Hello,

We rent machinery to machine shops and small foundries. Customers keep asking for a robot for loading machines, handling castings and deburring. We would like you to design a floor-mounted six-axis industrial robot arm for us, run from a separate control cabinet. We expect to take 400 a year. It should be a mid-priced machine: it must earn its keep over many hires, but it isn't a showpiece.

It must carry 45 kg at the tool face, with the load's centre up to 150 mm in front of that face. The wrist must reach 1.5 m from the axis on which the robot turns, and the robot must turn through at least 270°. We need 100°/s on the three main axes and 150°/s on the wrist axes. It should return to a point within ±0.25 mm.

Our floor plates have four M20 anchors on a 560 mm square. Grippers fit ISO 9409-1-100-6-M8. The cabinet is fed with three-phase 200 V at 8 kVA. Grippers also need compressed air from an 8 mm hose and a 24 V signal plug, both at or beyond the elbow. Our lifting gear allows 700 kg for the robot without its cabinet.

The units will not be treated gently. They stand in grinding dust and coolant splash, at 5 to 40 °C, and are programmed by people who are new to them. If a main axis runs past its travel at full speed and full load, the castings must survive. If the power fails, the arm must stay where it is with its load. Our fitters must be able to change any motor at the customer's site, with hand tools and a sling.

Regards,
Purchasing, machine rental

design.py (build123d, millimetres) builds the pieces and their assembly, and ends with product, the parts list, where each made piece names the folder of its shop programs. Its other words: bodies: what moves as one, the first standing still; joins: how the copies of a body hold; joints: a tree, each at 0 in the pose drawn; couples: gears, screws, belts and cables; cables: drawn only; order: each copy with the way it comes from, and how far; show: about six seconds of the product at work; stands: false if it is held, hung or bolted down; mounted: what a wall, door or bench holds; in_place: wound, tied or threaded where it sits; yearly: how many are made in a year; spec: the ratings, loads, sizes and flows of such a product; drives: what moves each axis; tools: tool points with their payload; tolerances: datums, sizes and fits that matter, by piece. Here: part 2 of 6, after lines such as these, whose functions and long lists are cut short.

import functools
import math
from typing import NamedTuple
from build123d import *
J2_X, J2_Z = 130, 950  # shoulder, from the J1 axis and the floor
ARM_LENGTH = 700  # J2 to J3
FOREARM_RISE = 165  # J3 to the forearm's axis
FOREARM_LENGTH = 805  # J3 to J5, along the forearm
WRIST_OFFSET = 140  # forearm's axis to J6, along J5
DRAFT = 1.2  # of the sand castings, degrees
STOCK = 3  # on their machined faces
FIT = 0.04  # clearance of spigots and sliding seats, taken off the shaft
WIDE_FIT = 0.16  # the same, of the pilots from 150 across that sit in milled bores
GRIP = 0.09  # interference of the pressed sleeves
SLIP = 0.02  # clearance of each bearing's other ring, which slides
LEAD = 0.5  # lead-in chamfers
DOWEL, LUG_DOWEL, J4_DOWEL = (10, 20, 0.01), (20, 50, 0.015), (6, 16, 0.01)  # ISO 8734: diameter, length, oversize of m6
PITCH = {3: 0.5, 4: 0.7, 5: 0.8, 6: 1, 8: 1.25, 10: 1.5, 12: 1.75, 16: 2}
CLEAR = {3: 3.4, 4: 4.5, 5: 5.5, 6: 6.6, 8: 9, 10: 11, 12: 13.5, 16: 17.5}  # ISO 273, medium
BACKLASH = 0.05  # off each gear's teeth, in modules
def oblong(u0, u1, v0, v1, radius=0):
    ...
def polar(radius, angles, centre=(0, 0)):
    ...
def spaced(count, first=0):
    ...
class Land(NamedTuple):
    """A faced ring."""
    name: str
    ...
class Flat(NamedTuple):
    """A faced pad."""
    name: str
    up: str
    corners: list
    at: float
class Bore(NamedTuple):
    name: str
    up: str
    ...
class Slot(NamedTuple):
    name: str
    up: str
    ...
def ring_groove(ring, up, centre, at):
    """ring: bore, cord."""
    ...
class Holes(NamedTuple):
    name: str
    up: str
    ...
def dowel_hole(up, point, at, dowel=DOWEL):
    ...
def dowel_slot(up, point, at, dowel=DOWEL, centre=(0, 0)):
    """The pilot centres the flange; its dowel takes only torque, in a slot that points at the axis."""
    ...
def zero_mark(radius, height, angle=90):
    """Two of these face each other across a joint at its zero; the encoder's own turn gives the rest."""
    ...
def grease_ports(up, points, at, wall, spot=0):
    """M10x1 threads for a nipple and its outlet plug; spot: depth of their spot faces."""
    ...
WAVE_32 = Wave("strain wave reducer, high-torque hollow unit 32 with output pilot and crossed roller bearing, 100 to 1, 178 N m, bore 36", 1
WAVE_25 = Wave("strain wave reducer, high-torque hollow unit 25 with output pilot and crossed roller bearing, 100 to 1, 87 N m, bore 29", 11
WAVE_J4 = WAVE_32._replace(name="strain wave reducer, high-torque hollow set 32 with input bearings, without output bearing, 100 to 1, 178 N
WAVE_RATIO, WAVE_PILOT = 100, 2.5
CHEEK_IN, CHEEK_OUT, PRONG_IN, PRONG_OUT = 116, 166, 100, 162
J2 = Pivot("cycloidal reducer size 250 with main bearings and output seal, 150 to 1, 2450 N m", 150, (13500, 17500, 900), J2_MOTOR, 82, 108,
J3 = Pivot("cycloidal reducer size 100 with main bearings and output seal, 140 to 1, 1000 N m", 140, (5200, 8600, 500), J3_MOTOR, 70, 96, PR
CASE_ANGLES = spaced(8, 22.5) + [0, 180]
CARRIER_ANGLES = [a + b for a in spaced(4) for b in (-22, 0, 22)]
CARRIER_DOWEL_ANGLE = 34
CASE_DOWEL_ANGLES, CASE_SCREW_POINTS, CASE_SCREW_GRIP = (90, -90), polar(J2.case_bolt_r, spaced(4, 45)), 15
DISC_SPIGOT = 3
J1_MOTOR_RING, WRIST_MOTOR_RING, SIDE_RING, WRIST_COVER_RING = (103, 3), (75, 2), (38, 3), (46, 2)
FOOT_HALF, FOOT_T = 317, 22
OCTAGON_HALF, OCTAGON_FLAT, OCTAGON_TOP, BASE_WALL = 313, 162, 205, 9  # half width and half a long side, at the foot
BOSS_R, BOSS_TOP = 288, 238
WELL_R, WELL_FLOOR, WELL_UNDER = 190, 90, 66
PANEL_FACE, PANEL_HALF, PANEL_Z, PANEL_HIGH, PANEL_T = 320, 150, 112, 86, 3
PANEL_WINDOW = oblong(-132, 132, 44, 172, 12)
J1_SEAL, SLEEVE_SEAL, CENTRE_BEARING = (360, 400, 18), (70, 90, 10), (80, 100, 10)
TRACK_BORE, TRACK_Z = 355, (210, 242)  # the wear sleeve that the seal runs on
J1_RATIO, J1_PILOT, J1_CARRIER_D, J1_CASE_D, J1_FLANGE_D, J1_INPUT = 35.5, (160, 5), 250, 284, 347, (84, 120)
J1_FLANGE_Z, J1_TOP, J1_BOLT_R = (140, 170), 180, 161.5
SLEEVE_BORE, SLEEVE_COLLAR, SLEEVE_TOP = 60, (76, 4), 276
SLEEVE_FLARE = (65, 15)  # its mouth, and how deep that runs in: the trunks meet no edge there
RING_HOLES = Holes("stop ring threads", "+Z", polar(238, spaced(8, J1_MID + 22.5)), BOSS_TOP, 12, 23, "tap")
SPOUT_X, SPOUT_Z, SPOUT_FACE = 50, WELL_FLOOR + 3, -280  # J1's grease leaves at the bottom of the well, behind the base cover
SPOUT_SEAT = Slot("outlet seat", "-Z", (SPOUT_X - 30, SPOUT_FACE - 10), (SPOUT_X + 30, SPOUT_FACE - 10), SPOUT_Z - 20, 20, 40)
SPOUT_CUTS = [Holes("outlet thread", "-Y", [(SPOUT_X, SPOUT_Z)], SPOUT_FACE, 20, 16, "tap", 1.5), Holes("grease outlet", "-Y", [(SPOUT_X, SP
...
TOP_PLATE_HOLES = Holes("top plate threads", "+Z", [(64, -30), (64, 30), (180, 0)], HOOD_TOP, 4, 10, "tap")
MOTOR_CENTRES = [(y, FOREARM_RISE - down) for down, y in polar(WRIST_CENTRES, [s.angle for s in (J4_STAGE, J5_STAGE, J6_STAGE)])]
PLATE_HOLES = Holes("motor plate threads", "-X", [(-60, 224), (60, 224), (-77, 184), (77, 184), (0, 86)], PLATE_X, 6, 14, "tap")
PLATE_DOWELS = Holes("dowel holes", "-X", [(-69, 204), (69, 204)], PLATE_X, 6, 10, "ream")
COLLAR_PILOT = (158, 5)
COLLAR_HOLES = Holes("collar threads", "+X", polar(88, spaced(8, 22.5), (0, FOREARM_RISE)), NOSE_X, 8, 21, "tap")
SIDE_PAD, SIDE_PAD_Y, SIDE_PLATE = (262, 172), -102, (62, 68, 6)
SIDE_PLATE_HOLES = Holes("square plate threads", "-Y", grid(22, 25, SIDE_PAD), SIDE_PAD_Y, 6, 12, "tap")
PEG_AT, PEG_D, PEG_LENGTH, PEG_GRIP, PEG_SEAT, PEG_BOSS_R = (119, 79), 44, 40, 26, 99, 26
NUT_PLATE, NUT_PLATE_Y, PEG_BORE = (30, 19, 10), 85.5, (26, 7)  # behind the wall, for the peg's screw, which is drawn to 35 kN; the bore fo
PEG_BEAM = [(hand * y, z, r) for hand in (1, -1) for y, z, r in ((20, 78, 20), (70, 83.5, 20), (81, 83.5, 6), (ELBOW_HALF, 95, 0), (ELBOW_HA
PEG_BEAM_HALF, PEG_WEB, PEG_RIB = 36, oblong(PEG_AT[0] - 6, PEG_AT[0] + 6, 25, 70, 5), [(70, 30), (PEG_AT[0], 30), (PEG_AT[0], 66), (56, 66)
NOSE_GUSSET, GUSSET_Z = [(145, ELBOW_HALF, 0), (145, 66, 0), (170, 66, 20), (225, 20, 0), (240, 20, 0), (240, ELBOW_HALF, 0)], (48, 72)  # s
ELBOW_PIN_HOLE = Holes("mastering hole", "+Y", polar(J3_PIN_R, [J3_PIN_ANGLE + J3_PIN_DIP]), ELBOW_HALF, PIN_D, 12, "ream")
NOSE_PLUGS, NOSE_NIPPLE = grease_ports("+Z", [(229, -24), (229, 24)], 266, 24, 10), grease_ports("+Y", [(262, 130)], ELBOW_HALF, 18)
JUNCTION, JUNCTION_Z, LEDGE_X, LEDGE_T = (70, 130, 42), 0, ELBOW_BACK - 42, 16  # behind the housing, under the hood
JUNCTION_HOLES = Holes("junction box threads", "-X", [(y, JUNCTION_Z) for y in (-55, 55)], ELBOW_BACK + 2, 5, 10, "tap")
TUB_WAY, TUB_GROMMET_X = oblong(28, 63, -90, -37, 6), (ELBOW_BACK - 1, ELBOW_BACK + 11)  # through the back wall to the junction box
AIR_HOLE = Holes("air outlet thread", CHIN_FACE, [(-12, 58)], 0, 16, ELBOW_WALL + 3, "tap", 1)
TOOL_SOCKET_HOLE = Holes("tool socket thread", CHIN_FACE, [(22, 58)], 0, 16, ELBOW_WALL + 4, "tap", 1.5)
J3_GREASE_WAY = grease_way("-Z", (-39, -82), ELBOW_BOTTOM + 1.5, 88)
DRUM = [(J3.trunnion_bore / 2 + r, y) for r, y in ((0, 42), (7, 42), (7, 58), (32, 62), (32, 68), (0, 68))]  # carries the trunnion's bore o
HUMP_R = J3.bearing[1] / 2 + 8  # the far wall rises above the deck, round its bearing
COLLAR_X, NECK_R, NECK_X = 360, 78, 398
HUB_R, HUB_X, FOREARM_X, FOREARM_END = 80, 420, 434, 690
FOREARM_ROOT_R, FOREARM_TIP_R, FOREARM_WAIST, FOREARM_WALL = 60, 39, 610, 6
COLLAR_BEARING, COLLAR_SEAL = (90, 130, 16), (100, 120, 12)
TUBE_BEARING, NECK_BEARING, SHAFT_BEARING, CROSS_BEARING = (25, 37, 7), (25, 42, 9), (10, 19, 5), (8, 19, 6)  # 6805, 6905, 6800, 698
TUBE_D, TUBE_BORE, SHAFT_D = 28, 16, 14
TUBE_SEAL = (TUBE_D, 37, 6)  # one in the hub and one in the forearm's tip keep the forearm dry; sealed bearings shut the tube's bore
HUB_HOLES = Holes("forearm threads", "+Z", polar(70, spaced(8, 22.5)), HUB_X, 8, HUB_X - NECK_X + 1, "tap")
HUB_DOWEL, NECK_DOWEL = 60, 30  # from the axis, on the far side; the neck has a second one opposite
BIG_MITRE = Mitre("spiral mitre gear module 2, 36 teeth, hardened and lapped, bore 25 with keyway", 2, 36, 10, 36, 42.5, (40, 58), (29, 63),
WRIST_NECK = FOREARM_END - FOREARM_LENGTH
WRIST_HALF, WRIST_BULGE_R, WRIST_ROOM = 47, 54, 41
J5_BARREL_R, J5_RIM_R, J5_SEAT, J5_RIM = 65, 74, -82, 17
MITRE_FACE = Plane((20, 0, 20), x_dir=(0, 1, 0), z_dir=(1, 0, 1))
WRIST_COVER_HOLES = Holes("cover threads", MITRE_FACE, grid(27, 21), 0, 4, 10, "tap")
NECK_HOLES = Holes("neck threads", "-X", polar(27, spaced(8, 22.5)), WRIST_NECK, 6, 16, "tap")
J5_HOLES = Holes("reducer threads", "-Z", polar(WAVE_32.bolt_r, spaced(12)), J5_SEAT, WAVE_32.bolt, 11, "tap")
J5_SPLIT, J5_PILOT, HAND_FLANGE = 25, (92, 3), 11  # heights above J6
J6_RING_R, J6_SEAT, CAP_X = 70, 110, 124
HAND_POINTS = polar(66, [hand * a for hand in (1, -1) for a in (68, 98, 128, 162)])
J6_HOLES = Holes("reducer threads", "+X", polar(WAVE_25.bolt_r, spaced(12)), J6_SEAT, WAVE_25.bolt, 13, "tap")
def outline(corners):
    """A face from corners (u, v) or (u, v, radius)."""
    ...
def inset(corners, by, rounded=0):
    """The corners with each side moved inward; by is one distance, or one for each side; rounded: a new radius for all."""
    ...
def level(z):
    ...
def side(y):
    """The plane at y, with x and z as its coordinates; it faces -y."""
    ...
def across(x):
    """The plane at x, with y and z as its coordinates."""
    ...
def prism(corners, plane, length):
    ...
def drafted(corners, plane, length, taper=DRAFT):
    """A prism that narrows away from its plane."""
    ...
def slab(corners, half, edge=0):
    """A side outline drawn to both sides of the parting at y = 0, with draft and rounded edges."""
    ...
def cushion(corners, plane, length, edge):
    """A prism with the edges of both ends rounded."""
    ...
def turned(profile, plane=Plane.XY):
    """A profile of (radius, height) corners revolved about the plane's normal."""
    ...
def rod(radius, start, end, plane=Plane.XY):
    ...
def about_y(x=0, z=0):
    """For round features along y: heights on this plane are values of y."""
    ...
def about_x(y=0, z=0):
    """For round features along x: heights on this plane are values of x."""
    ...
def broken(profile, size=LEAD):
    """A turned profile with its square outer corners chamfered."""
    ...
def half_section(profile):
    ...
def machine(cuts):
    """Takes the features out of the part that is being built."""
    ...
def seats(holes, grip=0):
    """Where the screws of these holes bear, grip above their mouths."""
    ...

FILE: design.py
def threads(*features):
    """The tapped holes of a bought unit."""
    return [{"male": False, "d": h.d, "pitch": h.pitch or PITCH[h.d], "from": tuple(a.position), "to": tuple(b.position)} for h in features for a, b in zip(seats(h), seats(h, -h.depth))]


def stud(d, length, pitch=0):
    return [{"male": True, "d": d, "pitch": pitch or PITCH[d], "from": (0, 0, 0), "to": (0, 0, -length)}]


def involute_half_angle(module, teeth, radius):
    """Half of a tooth's thickness at this radius, as an angle in radians; 20 degrees pressure angle."""
    pitch_r, pressure = module * teeth / 2, math.radians(20)
    roll = math.acos(min(pitch_r * math.cos(pressure) / radius, 1))
    return (math.pi / 2 - BACKLASH) / teeth + math.tan(pressure) - pressure - math.tan(roll) + roll


def tooth_gaps(module, teeth):
    """The ring that the hob takes off a blank; a tooth is centred on x."""
    pitch_r, edges = module * teeth / 2, []
    root, tip = pitch_r - 1.25 * module, pitch_r + module
    flank = [(root + module * rise, involute_half_angle(module, teeth, root + module * rise) + module * flare / root)
             for rise, flare in ((0, 0.3), (0.08, 0.12), (0.25, 0.03), (0.55, 0), (1, 0), (1.6, 0), (2.25, 0))]
    at = lambda radius, angle: Vector(radius * math.cos(angle), radius * math.sin(angle))
    for k in range(teeth):
        middle, step = k * math.tau / teeth, math.tau / teeth
        edges += [Edge.make_spline([at(r, middle - a) for r, a in flank]),
                  Edge.make_three_point_arc(at(tip, middle - flank[-1][1]), at(tip + 0.2, middle), at(tip, middle + flank[-1][1])),
                  Edge.make_spline([at(r, middle + a) for r, a in flank[::-1]]),
                  Edge.make_line(at(root, middle + flank[0][1]), at(root, middle + step - flank[0][1]))]
    return Face(Wire.make_circle(tip + module), [Wire(edges)])


# ================================================================ castings: skin, cored room, machined piece
def octagon(half, flat, radius):
    return [(x * a, y * b, radius) for x, y, turn in ((1, 1, 1), (-1, 1, -1), (-1, -1, 1), (1, -1, -1)) for a, b in ((half, flat), (flat, half))[::turn]]


def boss(radius, root, top, plane=Plane.XY, slope=0.06):
    """A cast boss of this radius at its top, wider at its root."""
    return turned([(0, root), (radius + slope * abs(top - root), root), (radius, top), (0, top)], plane)


@functools.cache
def base_skin():
    with BuildPart() as skin:
        add(drafted(octagon(OCTAGON_HALF, OCTAGON_FLAT, 16), level(FOOT_T), OCTAGON_TOP - FOOT_T))
        fillet(skin.faces().sort_by(Axis.Z)[-1].edges(), 6)
        add(drafted(oblong(-FOOT_HALF, FOOT_HALF, -FOOT_HALF, FOOT_HALF, 26), level(-STOCK), FOOT_T + STOCK))
        add(turned([(0, OCTAGON_TOP - 2), (BOSS_R + 14, OCTAGON_TOP - 2), (BOSS_R + 2, OCTAGON_TOP + 5, 8), (BOSS_R, BOSS_TOP + STOCK), (0, BOSS_TOP + STOCK)]))
        pad = drafted(oblong(-PANEL_HALF - 6, PANEL_HALF + 6, -PANEL_FACE - 6, -280), level(-STOCK), OCTAGON_TOP - 2)
        add([pad, pad.rotate(Axis.Z, -90)])  # the second, for the connector panel
    return skin.part


def base_well():
    return turned([(0, BOSS_TOP + 10), (0, WELL_FLOOR + STOCK), (128, WELL_FLOOR + STOCK), (132, WELL_FLOOR - 5), (WELL_R - 6, WELL_FLOOR - 5, 8), (WELL_R, BOSS_TOP + 10)])


@functools.cache
def base_room():
    with BuildPart() as room:
        add(drafted(inset(octagon(OCTAGON_HALF, OCTAGON_FLAT, 26), BASE_WALL), level(-STOCK), OCTAGON_TOP - BASE_WALL + STOCK))
        fillet(room.faces().sort_by(Axis.Z)[-1].edges(), 5)
        add(turned([(0, 180), (BOSS_R - BASE_WALL, 180), (BOSS_R - BASE_WALL, BOSS_TOP - 14, 6), (0, BOSS_TOP - 14)]))
        add(turned([(0, WELL_UNDER - STOCK), (118, WELL_UNDER - STOCK), (122, WELL_UNDER + 2), (WELL_R + 7, WELL_UNDER + 2, 16), (WELL_R + 12, 180), (WELL_R + 30, 208), (WELL_R + 30, BOSS_TOP), (0, BOSS_TOP)]), mode=Mode.SUBTRACT)
        with Locations((0, 0, 160)), PolarLocations(265, 4, 45):  # ribs to the feet
            Box(150, BASE_WALL, 150, mode=Mode.SUBTRACT)
        with Locations(*[(x, y, BOSS_TOP - 14) for x, y in RING_HOLES.points]):
            Cylinder(15, 38, mode=Mode.SUBTRACT)
        add(prism(LUG_PAD, Plane(LUG_PLACE), -LUG_GRIP - STOCK), mode=Mode.SUBTRACT)
        add(rod(18, SPOUT_FACE - STOCK, 14 - WELL_R, about_y(SPOUT_X, SPOUT_Z)), mode=Mode.SUBTRACT)
        add(rod(32, 50, WELL_FLOOR + 10))
        add([prism(PANEL_WINDOW, side(-280), 50), prism(PANEL_WINDOW, across(-280), -50)])
    return room.part


def make_base():
    with BuildPart() as base:
        add(base_skin())
        add([base_well(), base_room()], mode=Mode.SUBTRACT)
        machine([*BASE_SOLE, *BASE_TOP, *BASE_SLOTS, *BASE_UNDER, LUG_SEATS, *BASE_LUG_CUTS, SPOUT_SEAT, COVER_HOLES, PANEL_HOLES, *SPOUT_CUTS])
    return base.part


@functools.cache
def gear_case_skin():
    low, top, rim = J1_FLANGE_Z[1] - STOCK, CASE_TOP + STOCK, J1_SEAL[0] / 2
    with BuildPart() as skin:
        revolve(half_section([(0, low), (rim + 5, low), (rim + 2.5, top), (146, top), (143, CASE_DECK, 5), (0, CASE_DECK)]), Axis.Z)
        add(drafted([(-160, -72, 0), (-40, -72, 12), (20, -56, 12), (100, -54, 12), (100, 54, 12), (20, 56, 12), (-40, 72, 12), (-160, 72, 0)], level(CASE_DECK), top - CASE_DECK, 4))
    return skin.part


def gear_case_room():
    low, top = J1_FLANGE_Z[1] - STOCK, CASE_TOP + STOCK
    with BuildPart() as room:
        revolve(half_section([(0, low), (139, low), (136, CASE_UNDER, 8), (40, CASE_UNDER), (39, top), (0, top)]), Axis.Z)
        add(boss(29, CASE_UNDER - 10, top, Plane((-J1_CENTRES, 0, 0)), 0.03))
    return room.part


def make_j1_gear_case():
    seat, pilot = (TRACK_BORE + GRIP) / 2, (J1_SEAL[0] - FIT) / 2
    with BuildPart() as case:
        add(gear_case_skin())
        add(gear_case_room(), mode=Mode.SUBTRACT)
        revolve(half_section([(0, J1_FLANGE_Z[1]), (seat - 1, J1_FLANGE_Z[1]), (seat, J1_FLANGE_Z[1] + 1), (seat, TRACK_Z[1]), (pilot, TRACK_Z[1]), (pilot, CASE_TOP - 1), (pilot - 1, CASE_TOP), (0, CASE_TOP)]),
                Axis.Z, mode=Mode.INTERSECT)
        machine(GEAR_CASE_UNDER + GEAR_CASE_TOP)
    return case.part


def fork_cuts(joint, centre, hand):
    """One side of a fork: the seat of the reducer's case, or of the trunnion."""
    up, at = "+Y" if hand > 0 else "-Y", hand * joint.fork_out
    return [Land("flange seat", up, centre, at, joint.case_d / 2 - 6, joint.disc_d / 2 + 3),
            Bore("fork bore", up, centre, at, joint.case_d, joint.fork_out - joint.fork_in + 1, joint.case_d - 2 * STOCK, 1),
            Holes("flange threads", up, polar(joint.case_bolt_r, CASE_ANGLES, centre), at, joint.case_bolt, 2 * joint.case_bolt + 2, "tap")]


def hub_cuts(joint, hand, wide):
    """The link inside a fork: the carrier's seat on its near side, the motor's and the bearing's from its far side."""
    motor, wall, mouth = joint.motor, joint.output_z - joint.motor_z, joint.bearing[1] - 10
    if hand < 0:
        return [Land("carrier seat", "-Y", (0, 0), -joint.output_z, motor.spigot / 2 - 6, joint.carrier_d / 2 + 6),
                Bore("carrier and motor pilot", "-Y", (0, 0), -joint.output_z, motor.spigot, wall + STOCK + 1, motor.spigot - 2 * STOCK),
                Holes("carrier threads", "-Y", polar(joint.carrier_bolt_r, CARRIER_ANGLES), -joint.output_z, joint.carrier_bolt, wall + 7, "tap"), ring_groove(joint.hub_ring, "-Y", (0, 0), -joint.output_z)]
    return [Bore("bearing seat", "+Y", (0, 0), wide, joint.bearing[1] - joint.bearing_grip[1], wide - joint.bearing_z, mouth, 1),
            Bore("motor seat", "+Y", (0, 0), STOCK - joint.motor_z, 2 * motor.corner_r + 4, STOCK, motor.spigot - 2 * STOCK, 0),
            Holes("motor threads", "+Y", polar(motor.bolt_r, spaced(4, 45)), -joint.motor_z, motor.bolt, 1.25 * motor.bolt + 5, "tap"), ring_groove(joint.hub_ring, "+Y", (0, 0), -joint.motor_z)]


def carrier_dowel(joint):
    return polar(joint.carrier_bolt_r, [CARRIER_DOWEL_ANGLE])[0]


def hub_slot(joint):
    return dowel_slot("-Y", carrier_dowel(joint), -joint.output_z)


def case_slots(joint, centre):
    return [dowel_slot("-Y", point, -joint.fork_out, centre=centre) for point in polar(joint.case_bolt_r, CASE_DOWEL_ANGLES)]


def grease_rib(way, length):
    """The metal round a grease way, from the link's wall to its hub."""
    return rod(11, -length, 0, Plane(seats(way[0])[0]))


def hub_walls(joint, wide):
    """The bosses inside such a link."""
    return [rod(joint.motor.corner_r + 6, -wide, STOCK - joint.motor_z, about_y()), rod(joint.bearing[1] / 2 + 10, joint.bearing_z - 6, wide, about_y())]


def hub_holes(joint, reach):
    notches = prism(oblong(1 - joint.bearing[1] / 2, joint.bearing[1] / 2 - 1, -10, 10), side(joint.bearing_z + 2), 10)  # for a puller, behind the bearing's outer ring
    return [rod(joint.motor.spigot / 2 - STOCK, -reach, 0, about_y()), rod(joint.bearing[1] / 2 - 5, 0, reach, about_y()), notches]


def round_back(radius):
    return prism(oblong(-300, 0, -300, 300), level(300), 400).cut(rod(radius, 300, 700))


def skirt_facets(wall=0):
    """What the flat in front and the two leaning sides leave of the round skirt."""
    section = [(hand * (y - wall), z) for hand in (1, -1) for y, z in ((TURRET_R + 2, 240), (TURRET_R + 2, SKIRT_BEVEL[0] - wall / 4), (CHEEK_OUT - 4, SKIRT_BEVEL[1] - wall / 4), (CHEEK_OUT - 4, 480))[::hand]]
    return prism(section, across(-300), 600) & slab(oblong(-280, SKIRT_FRONT - wall, 200, 500), 220)


def horn_side(y):
    return Plane(HORN_PLACE * Location(side(y)))


@functools.cache
def turret_skin():
    with BuildPart() as dog:
        add(slab(oblong(DOG_TIP, -190, *DOG_Z, 4), 40))
        for face in DOG_SIDES:
            split(bisect_by=face.offset(-J1_BLOCK[2]), keep=Keep.BOTTOM)
        add(prism(DOG_ROOT, level(TURRET_Z), 120) & slab(oblong(DOG_TIP, -180, *DOG_Z, 4), 80))
    with BuildPart() as skin:
        add(slab(TURRET_SIDE, CHEEK_OUT, 4))
        add(round_back(TURRET_R), mode=Mode.SUBTRACT)
        add(rod(TURRET_R, TURRET_Z - STOCK, 450) & skirt_facets())
        add([boss(J2.disc_d / 2 - 4, hand * (CHEEK_OUT - 5), hand * (J2.fork_out + STOCK), about_y(J2_X, J2_Z)) for hand in (-1, 1)])
        add(slab([(-150, 400, 0), (-150, DECK_Z + 4, 0), (-212, DECK_Z + 4, 0), (-212, 462, 0)], 90))  # pad of the hatch
        add([dog.part, drafted(HORN, horn_side(0), -HORN_OUT)])
        add(drafted(oblong(TURRET_FRONT - 20, TURRET_FRONT + 6, J2_Z - 8, J2_Z + 32), side(0), -CHEEK_IN - 16))  # pad on the far cheek
    return skin.part


def turret_gap():
    """Between the cheeks, and the flat seat of the front plate."""
    gap = prism(oblong(-CHEEK_IN, CHEEK_IN, DECK_Z, 1200, 6), across(-300), 650)
    gap = gap.cut(prism(HORN, horn_side(HORN_IN), HORN_IN - CHEEK_OUT), HORN_PLACE * prism(TOE, across(-STOP_LEVER - 62), 124))
    return gap.fuse(prism(oblong(-FRONT_HALF - 2, FRONT_HALF + 2, FRONT_LOW - 2, FRONT_HIGH + 2), across(FRONT_FACE), 73))


@functools.cache
def turret_room():
    inner, outer = CHEEK_IN + TURRET_WALL, CHEEK_OUT - TURRET_WALL
    below_bore = TURRET_SIDE[:4] + [(TURRET_FRONT, J2_Z - 115, 0), (TURRET_SIDE[6][0], J2_Z - 115, 0)] + TURRET_SIDE[7:]
    with BuildPart() as room:
        add(cushion([(u, v, max(r, 6)) for u, v, r in inset(below_bore, (0, 10, 13, 18, 0, 12, 12, 10))], side(outer), 2 * outer, 5))
        add([round_back(TURRET_R - 11), prism(oblong(-inner, inner, DECK_Z - 11, 1200, 12), across(-300), 650)], mode=Mode.SUBTRACT)
        add(rod(CHEEK_R, -200, 200, about_y(J2_X, J2_Z)), mode=Mode.SUBTRACT)
        add(turned([(0, TURRET_Z - 10), (144, TURRET_Z - 10), (144, CASE_TOP + 29), (TURRET_R - 11, CASE_TOP + 29, 6), (TURRET_R - 11, 361), (146, 416), (146, 470), (0, 470)]) & skirt_facets(11))
        add(prism(HATCH, level(TURRET_Z - 10), DECK_Z - TURRET_Z + 20))  # the J1 motor's way
        add(prism(oblong(-200, -184, -70, 70), level(CASE_TOP + 20), DOG_Z[1] - CASE_TOP - 10), mode=Mode.SUBTRACT)  # backs the stop dog
        add([prism(CHEEK_WAY, across(J2_X - CHEEK_WAY_HALF), 2 * CHEEK_WAY_HALF), prism(HAND_HOLE, side(outer - 2), -12)])
        add([prism(oblong(x, x + 14, CHEEK_GROMMET_Z[0] - 6, CHEEK_GROMMET_Z[1] + 6, 5), side(CHEEK_IN), CHEEK_IN - CHEEK_OUT) for x in (CHEEK_GATE[0][0] - 14, CHEEK_GATE[1][0])], mode=Mode.SUBTRACT)
        add([prism(oblong(hand * (inner + 3), hand * (outer - 3), 560, 770, 10), across(250), 40) for hand in (-1, 1)])  # core holes behind the front plate
        add([rod(J2.case_d / 2 - STOCK, hand * 100, hand * 175, about_y(J2_X, J2_Z)) for hand in (-1, 1)])
    return room.part


CASE_THREADS = Holes("case threads", "-Y", [(J2_X + x, J2_Z + z) for x, z in CASE_SCREW_POINTS], -J2.fork_out, J2.case_bolt, 22, "tap")
TURRET_DRILLED = [CHEEK_COVER_HOLES, CHEEK_BOX_HOLES, FRONT_HOLES, HATCH_HOLES, GUN_HOLES, *DOG_HOLES, TOE_HOLES, *PAD_SCREW_CUTS, J1_MARK]


def make_turret():
    with BuildPart() as turret:
        add(turret_skin())
        add(turret_gap(), mode=Mode.SUBTRACT)
        add(turret_room(), mode=Mode.SUBTRACT)
        machine([*TURRET_FOOT, *fork_cuts(J2, (J2_X, J2_Z), -1), *fork_cuts(J2, (J2_X, J2_Z), 1)])
        machine([CASE_THREADS, *case_slots(J2, (J2_X, J2_Z)), CHEEK_PIN_HOLE, *TURRET_DRILLED])
    return turret.part


@functools.cache
def arm_skin():
    with BuildPart() as skin:
        add(slab(PRONG_SIDE, PRONG_OUT))
        chamfer([e for e in skin.edges() if abs(e.center().Y) > PRONG_OUT - 1 and e.length > 300], PRONG_BEVEL)
        add(slab(TAIL_SIDE, TAIL_WIDE, 8))
        add(slab(NOSE_SIDE, NOSE_WIDE, 8))
        add([boss(HEAD_R - 1, 0, hand * (PRONG_OUT + STOCK), about_y(0, ARM_LENGTH), 0.022) for hand in (-1, 1)])
        add(boss(J2.carrier_d / 2 + 4, 4 - TAIL_WIDE, -J2.output_z - STOCK, about_y()))
    return skin.part


def arm_gap():
    """Between the prongs, with the tapering pocket in each and the seats of the J3 stop pads."""
    pockets = [(hand * y, z, r) for hand in (1, -1) for y, z, r in ((PRONG_IN - 4, 336, 0), (PRONG_IN + 8, 342, 6), (PRONG_OUT - 13, 500, 40), (PRONG_OUT - 13, 542, 12), (PRONG_IN - 4, 548, 0))[::hand]]
    with BuildPart() as gap:
        add(prism(pockets, across(-65), 130))
        add(rod(11, PRONG_IN - 6, PRONG_OUT, about_y(*PRONG_PIN_HOLE.points[0])), mode=Mode.SUBTRACT)
        add(prism(oblong(-PRONG_IN, PRONG_IN, CROTCH_Z, 900, 20), across(-200), 400))
        add(prism(oblong(-PRONG_IN - HEAD_RELIEF, PRONG_IN + HEAD_RELIEF, HEAD_RELIEF_Z, 900, HEAD_RELIEF), across(-200), 400))
        with Locations(*J3_PAD_PLACES):
            add(prism(inset(J3_PAD, (-8, 0, 0, 0, 0)), side(J3_PAD_WIDE / 2), J3_PAD_WIDE))
        add(rod(11, CLIP_AT[1], PRONG_OUT, about_y(*CLIP_HOLE.points[0])), mode=Mode.SUBTRACT)  # boss of the cable clip
    return gap.part


@functools.cache
def arm_room():
    wide, nose = TAIL_WIDE - ARM_WALL, NOSE_WIDE - ARM_WALL
    bridge = [(hand * y, z, r) for hand in (1, -1) for y, z, r in ((PRONG_OUT - 12, PRONG_FOOT + 12, 6), (PRONG_OUT - 12, 446, 5), (PRONG_IN + 16, 320, 10), (PRONG_IN - 4, CROTCH_Z - 11, 10))[::hand]]
    with BuildPart() as room:
        add(slab(inset(TAIL_SIDE, (20, ARM_WALL, ARM_WALL, ARM_WALL)), wide, 4))
        add(slab(inset(NOSE_SIDE, ARM_WALL + 2), nose, 4))
        add([rod(TAIL_HALF, J2.bearing_z - 6, TAIL_WIDE, about_y()), hub_walls(J2, TAIL_WIDE)[0]], mode=Mode.SUBTRACT)
        add(cushion(bridge, across(-67), 134, 4))
        add(prism(inset(TAIL_RECESS, (-12, -25, -12, 0), 5), side(RECESS_FLOOR - 12), -60), mode=Mode.SUBTRACT)
        add(prism(inset(BACK_NOTCH, (-18, -22, -12, 0), 5), side(RECESS_FLOOR - 10), -PRONG_OUT), mode=Mode.SUBTRACT)
        add([prism(TAIL_RECESS, side(RECESS_FLOOR), -60), prism(BACK_NOTCH, side(RECESS_FLOOR), RECESS_FLOOR - PRONG_OUT - 2)])
        add([rod(9, hand * (PRONG_OUT - 24), hand * PRONG_OUT, about_y(*p)) for p in PRONG_SCREWS[:2] for hand in (-1, 1)], mode=Mode.SUBTRACT)  # bosses of the cover screws
        add([prism(oblong(back, 42, 195, 400, 20), side(hand * (PRONG_OUT + 2)), hand * 18) for hand, back in ((-1, -42), (1, -2))])  # windows under the prong covers
        add(grease_rib(J2_GREASE_WAY, 30), mode=Mode.SUBTRACT)
        add(prism(oblong(-100, 100, -62, 62, 20), level(TAIL_END - 8), 40))  # window under the tail plate
        add([prism(LOOP_WAY, across(60), 30), prism(HEAD_WAY, level(524), 96)])
        add(rod(13, TAIL_WIDE - 18, TAIL_WIDE, about_y(*J2_PIN)), mode=Mode.SUBTRACT)
        add(hub_holes(J2, J2.output_z + 5))
        add(rod(J3.case_d / 2 - STOCK, -PRONG_OUT - 5, PRONG_OUT + 5, about_y(0, ARM_LENGTH)))
    return room.part

def arm_cuts(hand):
    cover = Holes("prong cover threads", "+Y" if hand > 0 else "-Y", PRONG_SCREWS, hand * PRONG_OUT, 6, 12, "tap")
    tail = Slot("tail end", "-Y", (-190, TAIL_END - 31.5), (190, TAIL_END - 31.5), -TAIL_WIDE - 1, 63, 2 * TAIL_WIDE + 2)
    return [*fork_cuts(J3, (0, ARM_LENGTH), hand), *hub_cuts(J2, hand, TAIL_WIDE), cover] + [tail] * (hand < 0)


ARM_DRILLED = [TAIL_HOLES, BACK_HOLES, *J2_GREASE_WAY, CORE_HOLE, WEEP_HOLE]


def make_lower_arm():
    with BuildPart() as arm:
        add(arm_skin())
        add(arm_gap(), mode=Mode.SUBTRACT)
        add(arm_room(), mode=Mode.SUBTRACT)
        machine([*arm_cuts(-1), *arm_cuts(1), hub_slot(J2), *case_slots(J3, (0, ARM_LENGTH)), PRONG_PIN_HOLE, TAIL_PIN_HOLE, CLIP_HOLE, *ARM_DRILLED])
    return arm.part


@functools.cache
def elbow_skin():
    axis = about_x(0, FOREARM_RISE)
    with BuildPart() as skin:
        add(slab(ELBOW_SIDE, ELBOW_HALF, 4))
        with BuildSketch(axis.offset(PLATE_X - STOCK)):
            Ellipse(HOOD_TOP - FOREARM_RISE, ELBOW_HALF - 2)
        with BuildSketch(axis.offset(NOSE_X + STOCK)):
            Ellipse(NOSE_R + 1, NOSE_R)
        loft()
        add(drafted(oblong(SIDE_PAD[0] - 34, SIDE_PAD[0] + 34, SIDE_PAD[1] - 37, SIDE_PAD[1] + 37, 8), side(-80), STOCK - SIDE_PAD_Y - 80, 4))
        add(boss(J3.carrier_d / 2, 4 - ELBOW_HALF, -J3.output_z - STOCK, about_y()))
        add(rod(HUMP_R, 60, ELBOW_HALF, about_y()) & rod(100, ELBOW_DECK - 8, HOOD_TOP))
        add([boss(PEG_BOSS_R, hand * (ELBOW_HALF - 5), hand * (PEG_SEAT + STOCK), about_y(*PEG_AT), 0.02) for hand in (-1, 1)])
        add(prism(NOSE_FLANGE, across(PLATE_X - STOCK), 20) & slab(oblong(PLATE_X - 10, PLATE_X + 10, ELBOW_DECK, 300), ELBOW_HALF + 1))
        add(slab(oblong(LEDGE_X, ELBOW_BACK + 8, HOOD_BOTTOM + 1, HOOD_BOTTOM + 1 + LEDGE_T, 4), HOOD_SEAT + STOCK))  # for the hood's screws
    return skin.part


@functools.cache
def elbow_room():
    inner, motors = ELBOW_HALF - ELBOW_WALL, ELBOW_HALF - 5.5
    tub = inset(ELBOW_SIDE, ELBOW_WALL)[:3] + [(314, 66, 0), (PLATE_X - 5, 66, 8), (PLATE_X - 5, ELBOW_DECK + 15, 0), (-60, ELBOW_DECK + 15, 0), (-60, 100, 0), (ELBOW_BACK + ELBOW_WALL, 66, 20)]
    nut_pocket = oblong(PEG_AT[0] - NUT_PLATE[0] / 2 - 2, PEG_AT[0] + NUT_PLATE[0] / 2 + 2, PEG_AT[1] - NUT_PLATE[1] / 2 - 2, ELBOW_DECK + 8, 5)
    drum = turned(DRUM, about_y()).cut(prism(oblong(-130, 0, -130, 30), side(0), 8 - J3.bearing_z))
    with BuildPart() as room:
        add(slab(tub, inner))
        add(prism(oblong(36, PLATE_X - 6, 76, ELBOW_DECK + 8), side(motors), 2 * motors))
        add(hub_walls(J3, ELBOW_HALF), mode=Mode.SUBTRACT)
        add([prism(PEG_BEAM, across(PEG_AT[0] - PEG_BEAM_HALF), 2 * PEG_BEAM_HALF), prism(PEG_WEB, side(ELBOW_HALF), 2 * ELBOW_HALF), prism(PEG_RIB, side(-ELBOW_HALF), -20)], mode=Mode.SUBTRACT)
        add([cushion([(x, hand * y, r) for x, y, r in NOSE_GUSSET], level(GUSSET_Z[0]), GUSSET_Z[1] - GUSSET_Z[0], 4) for hand in (-1, 1)], mode=Mode.SUBTRACT)
        add([prism(oblong(PEG_AT[0] - PEG_BEAM_HALF, PEG_AT[0] + 15, 70, 98.5, 5), side(hand * NUT_PLATE_Y), -hand * 8) for hand in (-1, 1)], mode=Mode.SUBTRACT)
        add([prism(nut_pocket, side(hand * NUT_PLATE_Y), hand * (NUT_PLATE[2] + 2)) for hand in (-1, 1)])
        add(hub_holes(J3, J3.output_z + 5))
        add([drum, grease_rib(J3_GREASE_WAY, 48)], mode=Mode.SUBTRACT)
        add(prism(oblong(12, 64, 96, 135, 5), side(50), 49 - J3.bearing_z))  # the J6 encoder's way in
        add(rod(12, ELBOW_HALF - 18, ELBOW_HALF, about_y(*ELBOW_PIN_HOLE.points[0])), mode=Mode.SUBTRACT)
        add(prism(TUB_WAY, across(ELBOW_BACK - 2), ELBOW_WALL + 6))
        with BuildSketch(across(PLATE_X - 8)):  # the gears' grease room
            with Locations(*MOTOR_CENTRES, (0, FOREARM_RISE)):
                Circle(35)
            fillet(vertices().filter_by(lambda v: len(v.topo_parent.edges()) > 1 and math.hypot(v.X, v.Y - FOREARM_RISE) < 40), 8)
        extrude(amount=80)
        add(turned([(0, 240), (70, 240), (82, 262, 10), (82, 300, 10), (74, 314), (74, NOSE_X + 5), (0, NOSE_X + 5)], about_x(0, FOREARM_RISE)))
    return room.part


def elbow_cuts(hand):
    up = "+Y" if hand > 0 else "-Y"
    plate_seat = Slot("motor plate seat", up, (PLATE_X - 10, 290), (PLATE_X - 10, 76), hand * (ELBOW_HALF + 1), 20, ELBOW_HALF + 2)
    box_seat = plate_seat._replace(name="junction box seat", start=(JUNCTION_HOLES.at - 10, JUNCTION_Z + 70), end=(JUNCTION_HOLES.at - 10, JUNCTION_Z - 38))
    pad = [Flat("square plate pad", up, oblong(SIDE_PAD[0] - 36, SIDE_PAD[0] + 36, SIDE_PAD[1] - 39, SIDE_PAD[1] + 39), SIDE_PAD_Y),
           Bore("grease hole", up, SIDE_PAD, SIDE_PAD_Y, 32, 34, 0, 0), SIDE_PLATE_HOLES, ring_groove(SIDE_RING, up, SIDE_PAD, SIDE_PAD_Y)]
    peg = [Flat("stop peg seat", up, oblong(PEG_AT[0] - 28, PEG_AT[0] + 28, PEG_AT[1] - 28, PEG_AT[1] + 28), hand * PEG_SEAT), Bore("stop peg bore", up, PEG_AT, hand * PEG_SEAT, *PEG_BORE),
           Holes("peg screw hole", up, [PEG_AT], hand * PEG_SEAT, 12.5, PEG_SEAT - NUT_PLATE_Y + 0.5)]
    hood = [Slot("hood seat", up, *[(x, HOOD_SCREWS[1][1]) for x in (LEDGE_X - 12, ELBOW_BACK - 9)], hand * (HOOD_SEAT + STOCK), 20, STOCK), Holes("hood thread", up, HOOD_SCREWS[1:], hand * HOOD_SEAT, 5, 14, "tap")]
    return [*hub_cuts(J3, hand, ELBOW_HALF), plate_seat, box_seat, *peg, *hood, *pad * (hand < 0)]


ELBOW_NOSE = [Land("collar seat", "+X", (0, FOREARM_RISE), NOSE_X, 70, NOSE_R + 4),
              Bore("collar pilot", "+X", (0, FOREARM_RISE), NOSE_X, COLLAR_PILOT[0], COLLAR_PILOT[1] + 1, 148), COLLAR_HOLES]
ELBOW_DRILLED = [PLATE_HOLES, PLATE_DOWELS, JUNCTION_HOLES, AIR_HOLE, TOOL_SOCKET_HOLE, *NOSE_NIPPLE, *J3_GREASE_WAY]


def make_elbow_housing():
    with BuildPart() as housing:
        add(elbow_skin())
        add(elbow_room(), mode=Mode.SUBTRACT)
        machine([*elbow_cuts(-1), *elbow_cuts(1), *ELBOW_NOSE, hub_slot(J3), ELBOW_PIN_HOLE, *NOSE_PLUGS, *ELBOW_DRILLED])
    return housing.part


@functools.cache
def hood_body(wall=0):
    """The faceted hood as a solid, or the room inside it."""
    back = inset(HOOD_SIDE, (-wall, 2.2 * wall, wall, wall, wall, wall))
    ridge = inset(back, (HOOD_RIDGE - wall) * math.tan(math.radians(DRAFT)))
    flank = inset(ridge, tuple(b - wall * (k == 1) for k, b in enumerate(HOOD_BEVELS)))
    bevels = Solid.make_loft([side(wall - HOOD_RIDGE) * outline(ridge).outer_wire(), side(wall - ELBOW_HALF) * outline(flank).outer_wire()], ruled=True)
    return slab(back, HOOD_RIDGE - wall).fuse(bevels, bevels.mirror(Plane.XZ))


def hood_room():
    """Inside, and down through the floor round the ledge."""
    flank = ELBOW_HALF - HOOD_WALL
    room = hood_body(HOOD_WALL).fuse(prism(oblong(LEDGE_X - HOOD_GAP, ELBOW_BACK + 5, -flank, flank), level(HOOD_BOTTOM - 5), 20))
    return room.cut(*[prism(pad, side(hand * (HOOD_SEAT - STOCK)), -hand * 8) for pad in HOOD_PADS for hand in (-1, 1)])


def hood_openings():
    """Where the housing stands in the hood, and the flat seat of the top plate."""
    back, deck, front, tab = ELBOW_BACK - HOOD_GAP, ELBOW_DECK + HOOD_GAP, HOOD_FRONT + STOCK - 1, PLATE_X - 15
    housing = [(back, -150, 0), (260, -150, 0), (260, 310, 0), (front, 310, 0), (front, 86, 0), (PLATE_X - 8, 71, 0), (tab, 71, 0), (tab, deck, 0), (back, deck, 60 + HOOD_GAP)]
    return [slab(housing, ELBOW_HALF + 8), prism(oblong(36, PLATE_X + 10, 1 - HOOD_RIDGE, HOOD_RIDGE - 1), level(HOOD_TOP), 30), prism(HOOD_WINDOW, level(HOOD_TOP - 15), 20),
            rod(HUMP_R + HOOD_GAP, 60, ELBOW_HALF + 1, about_y())]


HOOD_HOLES = [Holes("screw holes", up, HOOD_SCREWS, hand * ELBOW_HALF, 6, ELBOW_HALF - HOOD_SEAT + 1) for up, hand in (("-Y", -1), ("+Y", 1))]
HOOD_EDGE = Flat("front edge", "+X", oblong(-ELBOW_HALF - 1, ELBOW_HALF + 1, 66, HOOD_TOP + 4), HOOD_FRONT)
HOOD_FRONT_SEATS = [Slot("front seat", "+X", (y, 130), (y, 178), HOOD_FRONT, 20, HOOD_FRONT - MOTOR_X) for y in (HOOD_SEAT + HOOD_PLAY - 10, 10 - HOOD_SEAT - HOOD_PLAY)]
HOOD_REAR_SEATS = [Slot("rear seat", "-Z", (ELBOW_BACK + 2, cut.start[0]), (ELBOW_BACK - 34.5, cut.start[0]), HOOD_BOTTOM, 20, 22) for cut in HOOD_FRONT_SEATS]


def make_elbow_hood():
    with BuildPart() as hood:
        add(hood_body())
        add(hood_room(), mode=Mode.SUBTRACT)
        add(hood_openings(), mode=Mode.SUBTRACT)
        machine([HOOD_EDGE, *HOOD_FRONT_SEATS, *HOOD_REAR_SEATS, *HOOD_HOLES, TOP_PLATE_HOLES, HOOD_VENT])
    return hood.part


@functools.cache
def wrist_skin():
    rim, mitre = J5_SEAT + J5_RIM, 2 * MITRE_FACE.origin.X + 4
    with BuildPart() as skin:
        add(turned([(0, WRIST_NECK - STOCK), (FOREARM_TIP_R + 1, WRIST_NECK - STOCK), (FOREARM_TIP_R + 2, -101, 6), (WRIST_BULGE_R, -88, 16), (WRIST_BULGE_R, -42, 5), (40, -38), (0, -38)], about_x()))
        add(slab([(-50, -44, 0), (WRIST_HALF, -44, 0), (WRIST_HALF, mitre - WRIST_HALF, 0), (mitre - 49, 49, 0), (-50, 49, 0)], WRIST_HALF, 11) & rod(J5_BARREL_R - 3, -50, 60))
        add(turned([(0, -31), (J5_BARREL_R, -35, 5), (J5_BARREL_R, rim + 3, 2), (J5_RIM_R, rim, 2), (J5_RIM_R, J5_SEAT - STOCK), (0, J5_SEAT - STOCK)]))
    return skin.part


@functools.cache
def wrist_room():
    with BuildPart() as room:
        add(slab([(-36, -60, 0), (WRIST_ROOM, -60, 0), (WRIST_ROOM, -12, 0), (-12, WRIST_ROOM, 0), (-36, WRIST_ROOM, 0)], WRIST_ROOM - 1, 8))
        add(turned([(0, -60), (WRIST_ROOM - 2, -60, 4), (WRIST_ROOM - 2, -24), (0, -24)], about_x()))
        add(prism([(-60, -22), (-44, -39), (-24, -39), (-24, 39), (-44, 39), (-60, 22)], level(-46), 46) & rod(J5_BARREL_R - 6, -60, 0))  # the large mitre gear's way in
        add([rod(WAVE_32.body_d / 2 - STOCK, J5_SEAT - 6, -45), rod(14, WRIST_NECK - 6, -58, about_x())])
    return room.part


WRIST_SEAT = [Land("reducer seat", "-Z", (0, 0), J5_SEAT, 50, J5_RIM_R + 2), Bore("reducer bore", "-Z", (0, 0), J5_SEAT, WAVE_32.body_d, 37, WAVE_32.body_d - 2 * STOCK), J5_HOLES]
WRIST_END = [Land("neck face", "-X", (0, 0), WRIST_NECK, 0, FOREARM_TIP_R + 4), Bore("shaft hole", "-X", (0, 0), WRIST_NECK, 37, 57, 28, 0),
             Bore("bearing seat", "-X", (0, 0), WRIST_NECK, NECK_BEARING[1] + SLIP, -WRIST_NECK - BIG_MITRE.nose[1], 37), NECK_HOLES]
WRIST_WINDOW = [Flat("cover seat", MITRE_FACE, oblong(-50, 50, -44, 44), 0), Bore("window", MITRE_FACE, (0, 0), 0, 42, 10, 0, 0), WRIST_COVER_HOLES, ring_groove(WRIST_COVER_RING, MITRE_FACE, (0, 0), 0)]
NECK_SLOTS = [dowel_slot("-X", (hand * NECK_DOWEL, 0), WRIST_NECK) for hand in (1, -1)]
WRIST_DRILLED = [*grease_ports("+Y", [(-22, 20), (20, -16)], WRIST_HALF, 10), zero_mark(J5_RIM_R, J5_SEAT + 5)]


def make_wrist_housing():
    with BuildPart() as housing:
        add(wrist_skin())
        add(wrist_room(), mode=Mode.SUBTRACT)
        machine([*WRIST_SEAT, *WRIST_END, *NECK_SLOTS, *WRIST_WINDOW, *WRIST_DRILLED])
    return housing.part


@functools.cache
def hand_skin():
    with BuildPart() as skin:
        add(turned([(0, -50), (23, -48, 18), (64, 78), (J6_RING_R, 81, 2), (J6_RING_R, J6_SEAT + STOCK), (0, J6_SEAT + STOCK)], about_x()))
        add(turned([(0, HAND_FLANGE - 6), (J5_RIM_R, HAND_FLANGE - 2, 4), (J5_RIM_R, J5_SPLIT + 5), (0, J5_SPLIT + 5)]) & slab(oblong(-80, 80, HAND_FLANGE - 2.5, J5_SPLIT + 4), 80))
    return skin.part


def hand_room():
    return turned([(0, -22), (22, -22, 8), (22, 66), (20, 68), (20, 84), (41, 86, 3), (42, J6_SEAT + 6), (0, J6_SEAT + 6)], about_x())


HAND_FRONT = [Land("reducer seat", "+X", (0, 0), J6_SEAT, 38, J6_RING_R + 2), Bore("reducer bore", "+X", (0, 0), J6_SEAT, WAVE_25.body_d, WAVE_25.depth + 1, 44), J6_HOLES,
              Bore("input room", "+X", (0, 0), J6_SEAT - WAVE_25.depth - 1, WAVE_25.input_d + 3, 15, 40, 0)]
HAND_TOP = [Bore("disc seat", "+Z", (0, 0), 66, 2 * J5_RIM_R + 3, 66 - J5_SPLIT, 0, 0), Bore("disc pilot", "+Z", (0, 0), J5_SPLIT, J5_PILOT[0], 6),
            Bore("gear room", "+Z", (0, 0), J5_SPLIT - 6, 44, 39, 0, 0), Bore("bearing seat", "+Z", (0, 0), -20, CROSS_BEARING[1] + SLIP, 9),
            Holes("screw holes", "+Z", HAND_POINTS, J5_SPLIT, CLEAR[6], 19)]
HAND_UNDER = [Holes("spot faces", "-Z", HAND_POINTS, HAND_FLANGE - 3, 12, 4, "flat")]
HAND_NIPPLE, HAND_PLUG = grease_ports("+Y", [(-6, -6)], 31, 13, 10), grease_ports("+Y", [(48, -6)], 48, 30, 10)


def make_tilting_body():
    with BuildPart() as body:
        add(hand_skin())
        add(hand_room(), mode=Mode.SUBTRACT)
        machine(HAND_FRONT + HAND_TOP + HAND_UNDER + HAND_NIPPLE + HAND_PLUG)
    return body.part


# ================================================================ turned pieces; profiles are (radius, height)
def make_turned(profile, cuts=()):
    with BuildPart() as piece:
        revolve(half_section(profile), Axis.Z)
        machine(cuts)
    return piece.part


SLEEVE_FOOT = WELL_FLOOR - J1_PILOT[1] - 1
SLEEVE_PROFILE = broken([(SLEEVE_BORE / 2, WELL_UNDER + 1), ((SLEEVE_SEAL[0] + GRIP) / 2, WELL_UNDER + 1), ((SLEEVE_SEAL[0] + GRIP) / 2, SLEEVE_FOOT), (SLEEVE_COLLAR[0] / 2, SLEEVE_FOOT),
                         (SLEEVE_COLLAR[0] / 2, SLEEVE_FOOT + SLEEVE_COLLAR[1]), (SLEEVE_SEAL[0] / 2, SLEEVE_FOOT + SLEEVE_COLLAR[1]), (SLEEVE_SEAL[0] / 2, SLEEVE_TOP),
                         (SLEEVE_FLARE[0] / 2, SLEEVE_TOP), (SLEEVE_BORE / 2, SLEEVE_TOP - SLEEVE_FLARE[1])], 1)


def make_cable_sleeve():
    return make_turned(SLEEVE_PROFILE)


def disc_profile(joint):
    rim, spigot, low = joint.disc_d / 2, (joint.recess_d - 2 * FIT) / 2, joint.flange_z - DISC_SPIGOT
    return broken([(0, joint.flange_z + 1), (spigot - 10, joint.flange_z + 1), (spigot - 6, low), (spigot, low), (spigot, joint.flange_z), (rim, joint.flange_z), (rim, joint.disc_z - 2), (rim - 2, joint.disc_z), (0, joint.disc_z)])


def flange_holes(joint, top, length):
    return Holes("screw holes", "+Z", polar(joint.case_bolt_r, CASE_ANGLES), top, CLEAR[joint.case_bolt], length + 0.5)


GREASE_VENT = (0, -52)  # lets the air out at the first filling


def disc_cuts(joint):
    thick = joint.disc_z - joint.flange_z
    return [ring_groove(joint.disc_ring, "-Z", (0, 0), joint.flange_z), flange_holes(joint, joint.disc_z, thick),
            Holes("grease plug thread", "+Z", [(0, 0)], joint.disc_z, 20, thick + 3, "tap", 1.5), Holes("vent thread", "+Z", [GREASE_VENT], joint.disc_z, 10, thick + 2, "tap", 1)]


def make_shoulder_disc():
    return make_turned(disc_profile(J2), disc_cuts(J2))


def make_elbow_disc():
    return make_turned(disc_profile(J3), disc_cuts(J3))


def trunnion_profile(joint):
    """A pressed inner ring lies on the shoulder; one that slides has 1 mm to float in."""
    bore, journal, body = joint.trunnion_bore / 2, (joint.bearing[0] + joint.bearing_grip[0]) / 2, (joint.case_d - WIDE_FIT) / 2
    shoulder, shoulder_r = joint.bearing_z + joint.bearing[2] + (joint.bearing_grip[0] < 0), joint.bearing[0] / 2 + 5
    return broken([(bore, joint.bearing_z), (journal, joint.bearing_z), (journal, shoulder), (shoulder_r, shoulder), (shoulder_r, joint.fork_in), (body, joint.fork_in), (body, joint.fork_out),
                   (joint.disc_d / 2, joint.fork_out), (joint.disc_d / 2, joint.flange_z), (joint.recess_d / 2, joint.flange_z), (joint.recess_d / 2, joint.recess_z), (bore, joint.recess_z)], 1)


SHOULDER_WINDOW = Slot("cable window", "-Y", (-32, 149), (32, 149), -J2.case_d / 2 - 1, 36, 28)
ELBOW_WINDOW = Slot("cable window", "-Y", (-26, 143), (8, 143), -J3.case_d / 2 - 1, 30, 25)


def trunnion_holes(joint):
    flange = joint.flange_z - joint.fork_out
    return [flange_holes(joint, joint.flange_z, flange), Holes("jacking threads", "+Z", polar(joint.case_bolt_r, (90, -90)), joint.flange_z, 8, flange + 3, "tap")]


def make_shoulder_trunnion():
    return make_turned(trunnion_profile(J2), [*trunnion_holes(J2), SHOULDER_WINDOW])


def make_elbow_trunnion():
    return make_turned(trunnion_profile(J3), [*trunnion_holes(J3), ELBOW_WINDOW])


J4_FLANGE_X, J4_OUTPUT_X = NOSE_X + WAVE_J4.flange, NOSE_X + WAVE_J4.output_z
HUB_FOOT = J4_OUTPUT_X - WAVE_PILOT
HUB_SHOULDER, COLLAR_SEAT = HUB_FOOT + COLLAR_BEARING[2], (COLLAR_BEARING[1] + SLIP) / 2
COLLAR_END, NIP = HUB_SHOULDER + 2, 0.5  # retainer and clamp ring stand off by NIP, so that their screws clamp the bearing's rings
COLLAR_PROFILE = broken([(WAVE_32.flange_d / 2 + 0.5, NOSE_X - COLLAR_PILOT[1]), ((COLLAR_PILOT[0] - WIDE_FIT) / 2, NOSE_X - COLLAR_PILOT[1]), ((COLLAR_PILOT[0] - WIDE_FIT) / 2, NOSE_X), (NOSE_R, NOSE_X), (NOSE_R, COLLAR_X),
                         (NECK_R, COLLAR_X), (NECK_R, COLLAR_END), (COLLAR_SEAT, COLLAR_END), (COLLAR_SEAT, HUB_FOOT),
                         ((WAVE_32.body_d + FIT) / 2, HUB_FOOT), ((WAVE_32.body_d + FIT) / 2, J4_FLANGE_X), (WAVE_32.flange_d / 2 + 0.5, J4_FLANGE_X)], 0.8)
J4_HOLES = Holes("reducer threads", "-Z", polar(WAVE_32.bolt_r, spaced(12)), J4_FLANGE_X, WAVE_32.bolt, 10.3, "tap")
RETAINER_HOLES = Holes("retainer threads", "+Z", polar(71, spaced(8, 22.5)), COLLAR_END, 5, 12, "tap")
COLLAR_CUTS = [J4_HOLES, RETAINER_HOLES, Holes("screw holes", "-Z", [(FOREARM_RISE - z, y) for y, z in COLLAR_HOLES.points], NOSE_X, CLEAR[8], COLLAR_X - NOSE_X + 0.5)]


def make_collar():
    return make_turned(COLLAR_PROFILE, COLLAR_CUTS)


RETAINER_PROFILE = broken([(56.5, HUB_SHOULDER), (COLLAR_SEAT - FIT / 2, HUB_SHOULDER), (COLLAR_SEAT - FIT / 2, COLLAR_END + NIP), (NECK_R, COLLAR_END + NIP), (NECK_R, NECK_X),
                           (COLLAR_SEAL[1] / 2, NECK_X), (COLLAR_SEAL[1] / 2, NECK_X - COLLAR_SEAL[2]), (56.5, NECK_X - COLLAR_SEAL[2])])
RETAINER_CUTS = [Holes("screw holes", "+Z", RETAINER_HOLES.points, NECK_X, CLEAR[5], NECK_X - COLLAR_END + 0.5, sink=2.24 * RETAINER_HOLES.d), zero_mark(NECK_R, NECK_X - 4)]


def make_bearing_retainer():
    return make_turned(RETAINER_PROFILE, RETAINER_CUTS)


HUB_PILOT, HUB_JOURNAL, SHAFT_ROOM = (96, 7), (COLLAR_BEARING[0] - SLIP) / 2, WAVE_32.shaft_d / 2 + 2
HUB_FLOOR, HUB_BORE = HUB_X - HUB_PILOT[1] - 2, TUBE_D + 4
HUB_PROFILE = broken([(HUB_BORE / 2, J4_OUTPUT_X + 3), (SHAFT_ROOM, J4_OUTPUT_X + 3), (SHAFT_ROOM, J4_OUTPUT_X), ((WAVE_J4.output_d + FIT) / 2, J4_OUTPUT_X), ((WAVE_J4.output_d + FIT) / 2, HUB_FOOT + NIP),
                      (HUB_JOURNAL, HUB_FOOT + NIP), (HUB_JOURNAL, HUB_SHOULDER), (COLLAR_SEAL[0] / 2, HUB_SHOULDER), (COLLAR_SEAL[0] / 2, NECK_X + 1.5), (HUB_R, NECK_X + 1.5), (HUB_R, HUB_X), (HUB_PILOT[0] / 2, HUB_X),
                      (HUB_PILOT[0] / 2, HUB_FLOOR), (TUBE_SEAL[1] / 2, HUB_FLOOR), (TUBE_SEAL[1] / 2, HUB_FLOOR - TUBE_SEAL[2] - 1), (HUB_BORE / 2, HUB_FLOOR - TUBE_SEAL[2] - 1)], 0.8)
# The hub lies on the flexspline's boss: ten screws hold 410 N m by friction at their least preload, and two dowels take J4's peak without it.
HUB_SCREW_HOLES = Holes("screw holes", "+Z", polar(WAVE_J4.output_bolt_r, [a for a in spaced(12) if a % 180]), HUB_FLOOR, CLEAR[6], HUB_FLOOR - J4_OUTPUT_X + 0.5)
J4_DOWEL_POINTS = polar(WAVE_J4.output_bolt_r, spaced(2))
J4_DOWEL_SLOTS = [dowel_slot("-Z", point, J4_OUTPUT_X, J4_DOWEL) for point in J4_DOWEL_POINTS]
CLAMP_HOLES = Holes("clamp ring threads", "-Z", polar(40.5, spaced(12, 15)), HUB_FOOT + NIP, 4, 11.5, "tap")
HUB_SLOT, HUB_MARK = dowel_slot("+Z", (0, HUB_DOWEL), HUB_X), zero_mark(HUB_R, NECK_X + 5)


def make_j4_hub():
    return make_turned(HUB_PROFILE, [HUB_SCREW_HOLES, *J4_DOWEL_SLOTS, CLAMP_HOLES, HUB_HOLES, HUB_SLOT, HUB_MARK])


CLAMP_T = 10
CLAMP_PROFILE = broken(oblong(WAVE_J4.output_d / 2 + 0.5, 51, HUB_FOOT - CLAMP_T, HUB_FOOT))
CLAMP_SCREW_HOLES = Holes("screw holes", "-Z", CLAMP_HOLES.points, HUB_FOOT - CLAMP_T, CLEAR[4], CLAMP_T + 0.5)


def make_j4_clamp_ring():  # holds the collar bearing's inner ring on the hub
    return make_turned(CLAMP_PROFILE, [CLAMP_SCREW_HOLES])


FOREARM_SPIGOT, FOREARM_WEB = FOREARM_LENGTH - BIG_MITRE.nose[1] - NECK_BEARING[2] - 0.2, FOREARM_END - 16
TIP_SEAL_X = FOREARM_SPIGOT - TUBE_SEAL[2] - 5  # clear of the tube's lead-in
FOREARM_OUTSIDE = [(FOREARM_ROOT_R + 2.5, FOREARM_X), (FOREARM_ROOT_R - 0.6, FOREARM_X + 5), (FOREARM_TIP_R + 2, FOREARM_WAIST - 20, 300), (FOREARM_TIP_R, FOREARM_END - 26), (FOREARM_TIP_R + 2, FOREARM_END - 24)]
FOREARM_INSIDE = [(FOREARM_TIP_R - FOREARM_WALL, FOREARM_WEB), (FOREARM_TIP_R - FOREARM_WALL, FOREARM_WAIST), (FOREARM_ROOT_R - FOREARM_WALL - 4, FOREARM_X + 20), (42, FOREARM_X + 4), (42, HUB_X - 3)]
FOREARM_ROOT = [(42, HUB_X - 3), ((HUB_PILOT[0] - FIT) / 2 - LEAD, HUB_X - 3), ((HUB_PILOT[0] - FIT) / 2, HUB_X - 3 + LEAD), ((HUB_PILOT[0] - FIT) / 2, HUB_X), (HUB_R - LEAD, HUB_X), (HUB_R, HUB_X + LEAD), (HUB_R, FOREARM_X)]
FOREARM_TIP = [(FOREARM_TIP_R + 2, FOREARM_END), ((NECK_BEARING[1] - FIT) / 2, FOREARM_END), ((NECK_BEARING[1] - FIT) / 2, FOREARM_SPIGOT - LEAD), ((NECK_BEARING[1] - FIT) / 2 - LEAD, FOREARM_SPIGOT),
               (TUBE_SEAL[1] / 2 + LEAD, FOREARM_SPIGOT), (TUBE_SEAL[1] / 2, FOREARM_SPIGOT - 3 * LEAD), (TUBE_SEAL[1] / 2, TIP_SEAL_X), (15.5, TIP_SEAL_X), (15.5, FOREARM_WEB)]

FOREARM_CUTS = [Holes("root screw holes", "-Z", HUB_HOLES.points, HUB_X, CLEAR[8], FOREARM_X - HUB_X + 0.5), Holes("tip screw holes", "+Z", NECK_HOLES.points, FOREARM_END, CLEAR[6], FOREARM_END - FOREARM_WEB + 0.5),
                dowel_hole("-Z", (0, HUB_DOWEL), HUB_X), dowel_hole("+Z", (0, NECK_DOWEL), FOREARM_END), dowel_hole("+Z", (0, -NECK_DOWEL), FOREARM_END)]


def make_forearm():
    return make_turned(FOREARM_ROOT + FOREARM_OUTSIDE + FOREARM_TIP + FOREARM_INSIDE[:-1], FOREARM_CUTS)


J5_OUTPUT = J5_SEAT - WAVE_32.output_z + WRIST_OFFSET  # above J6
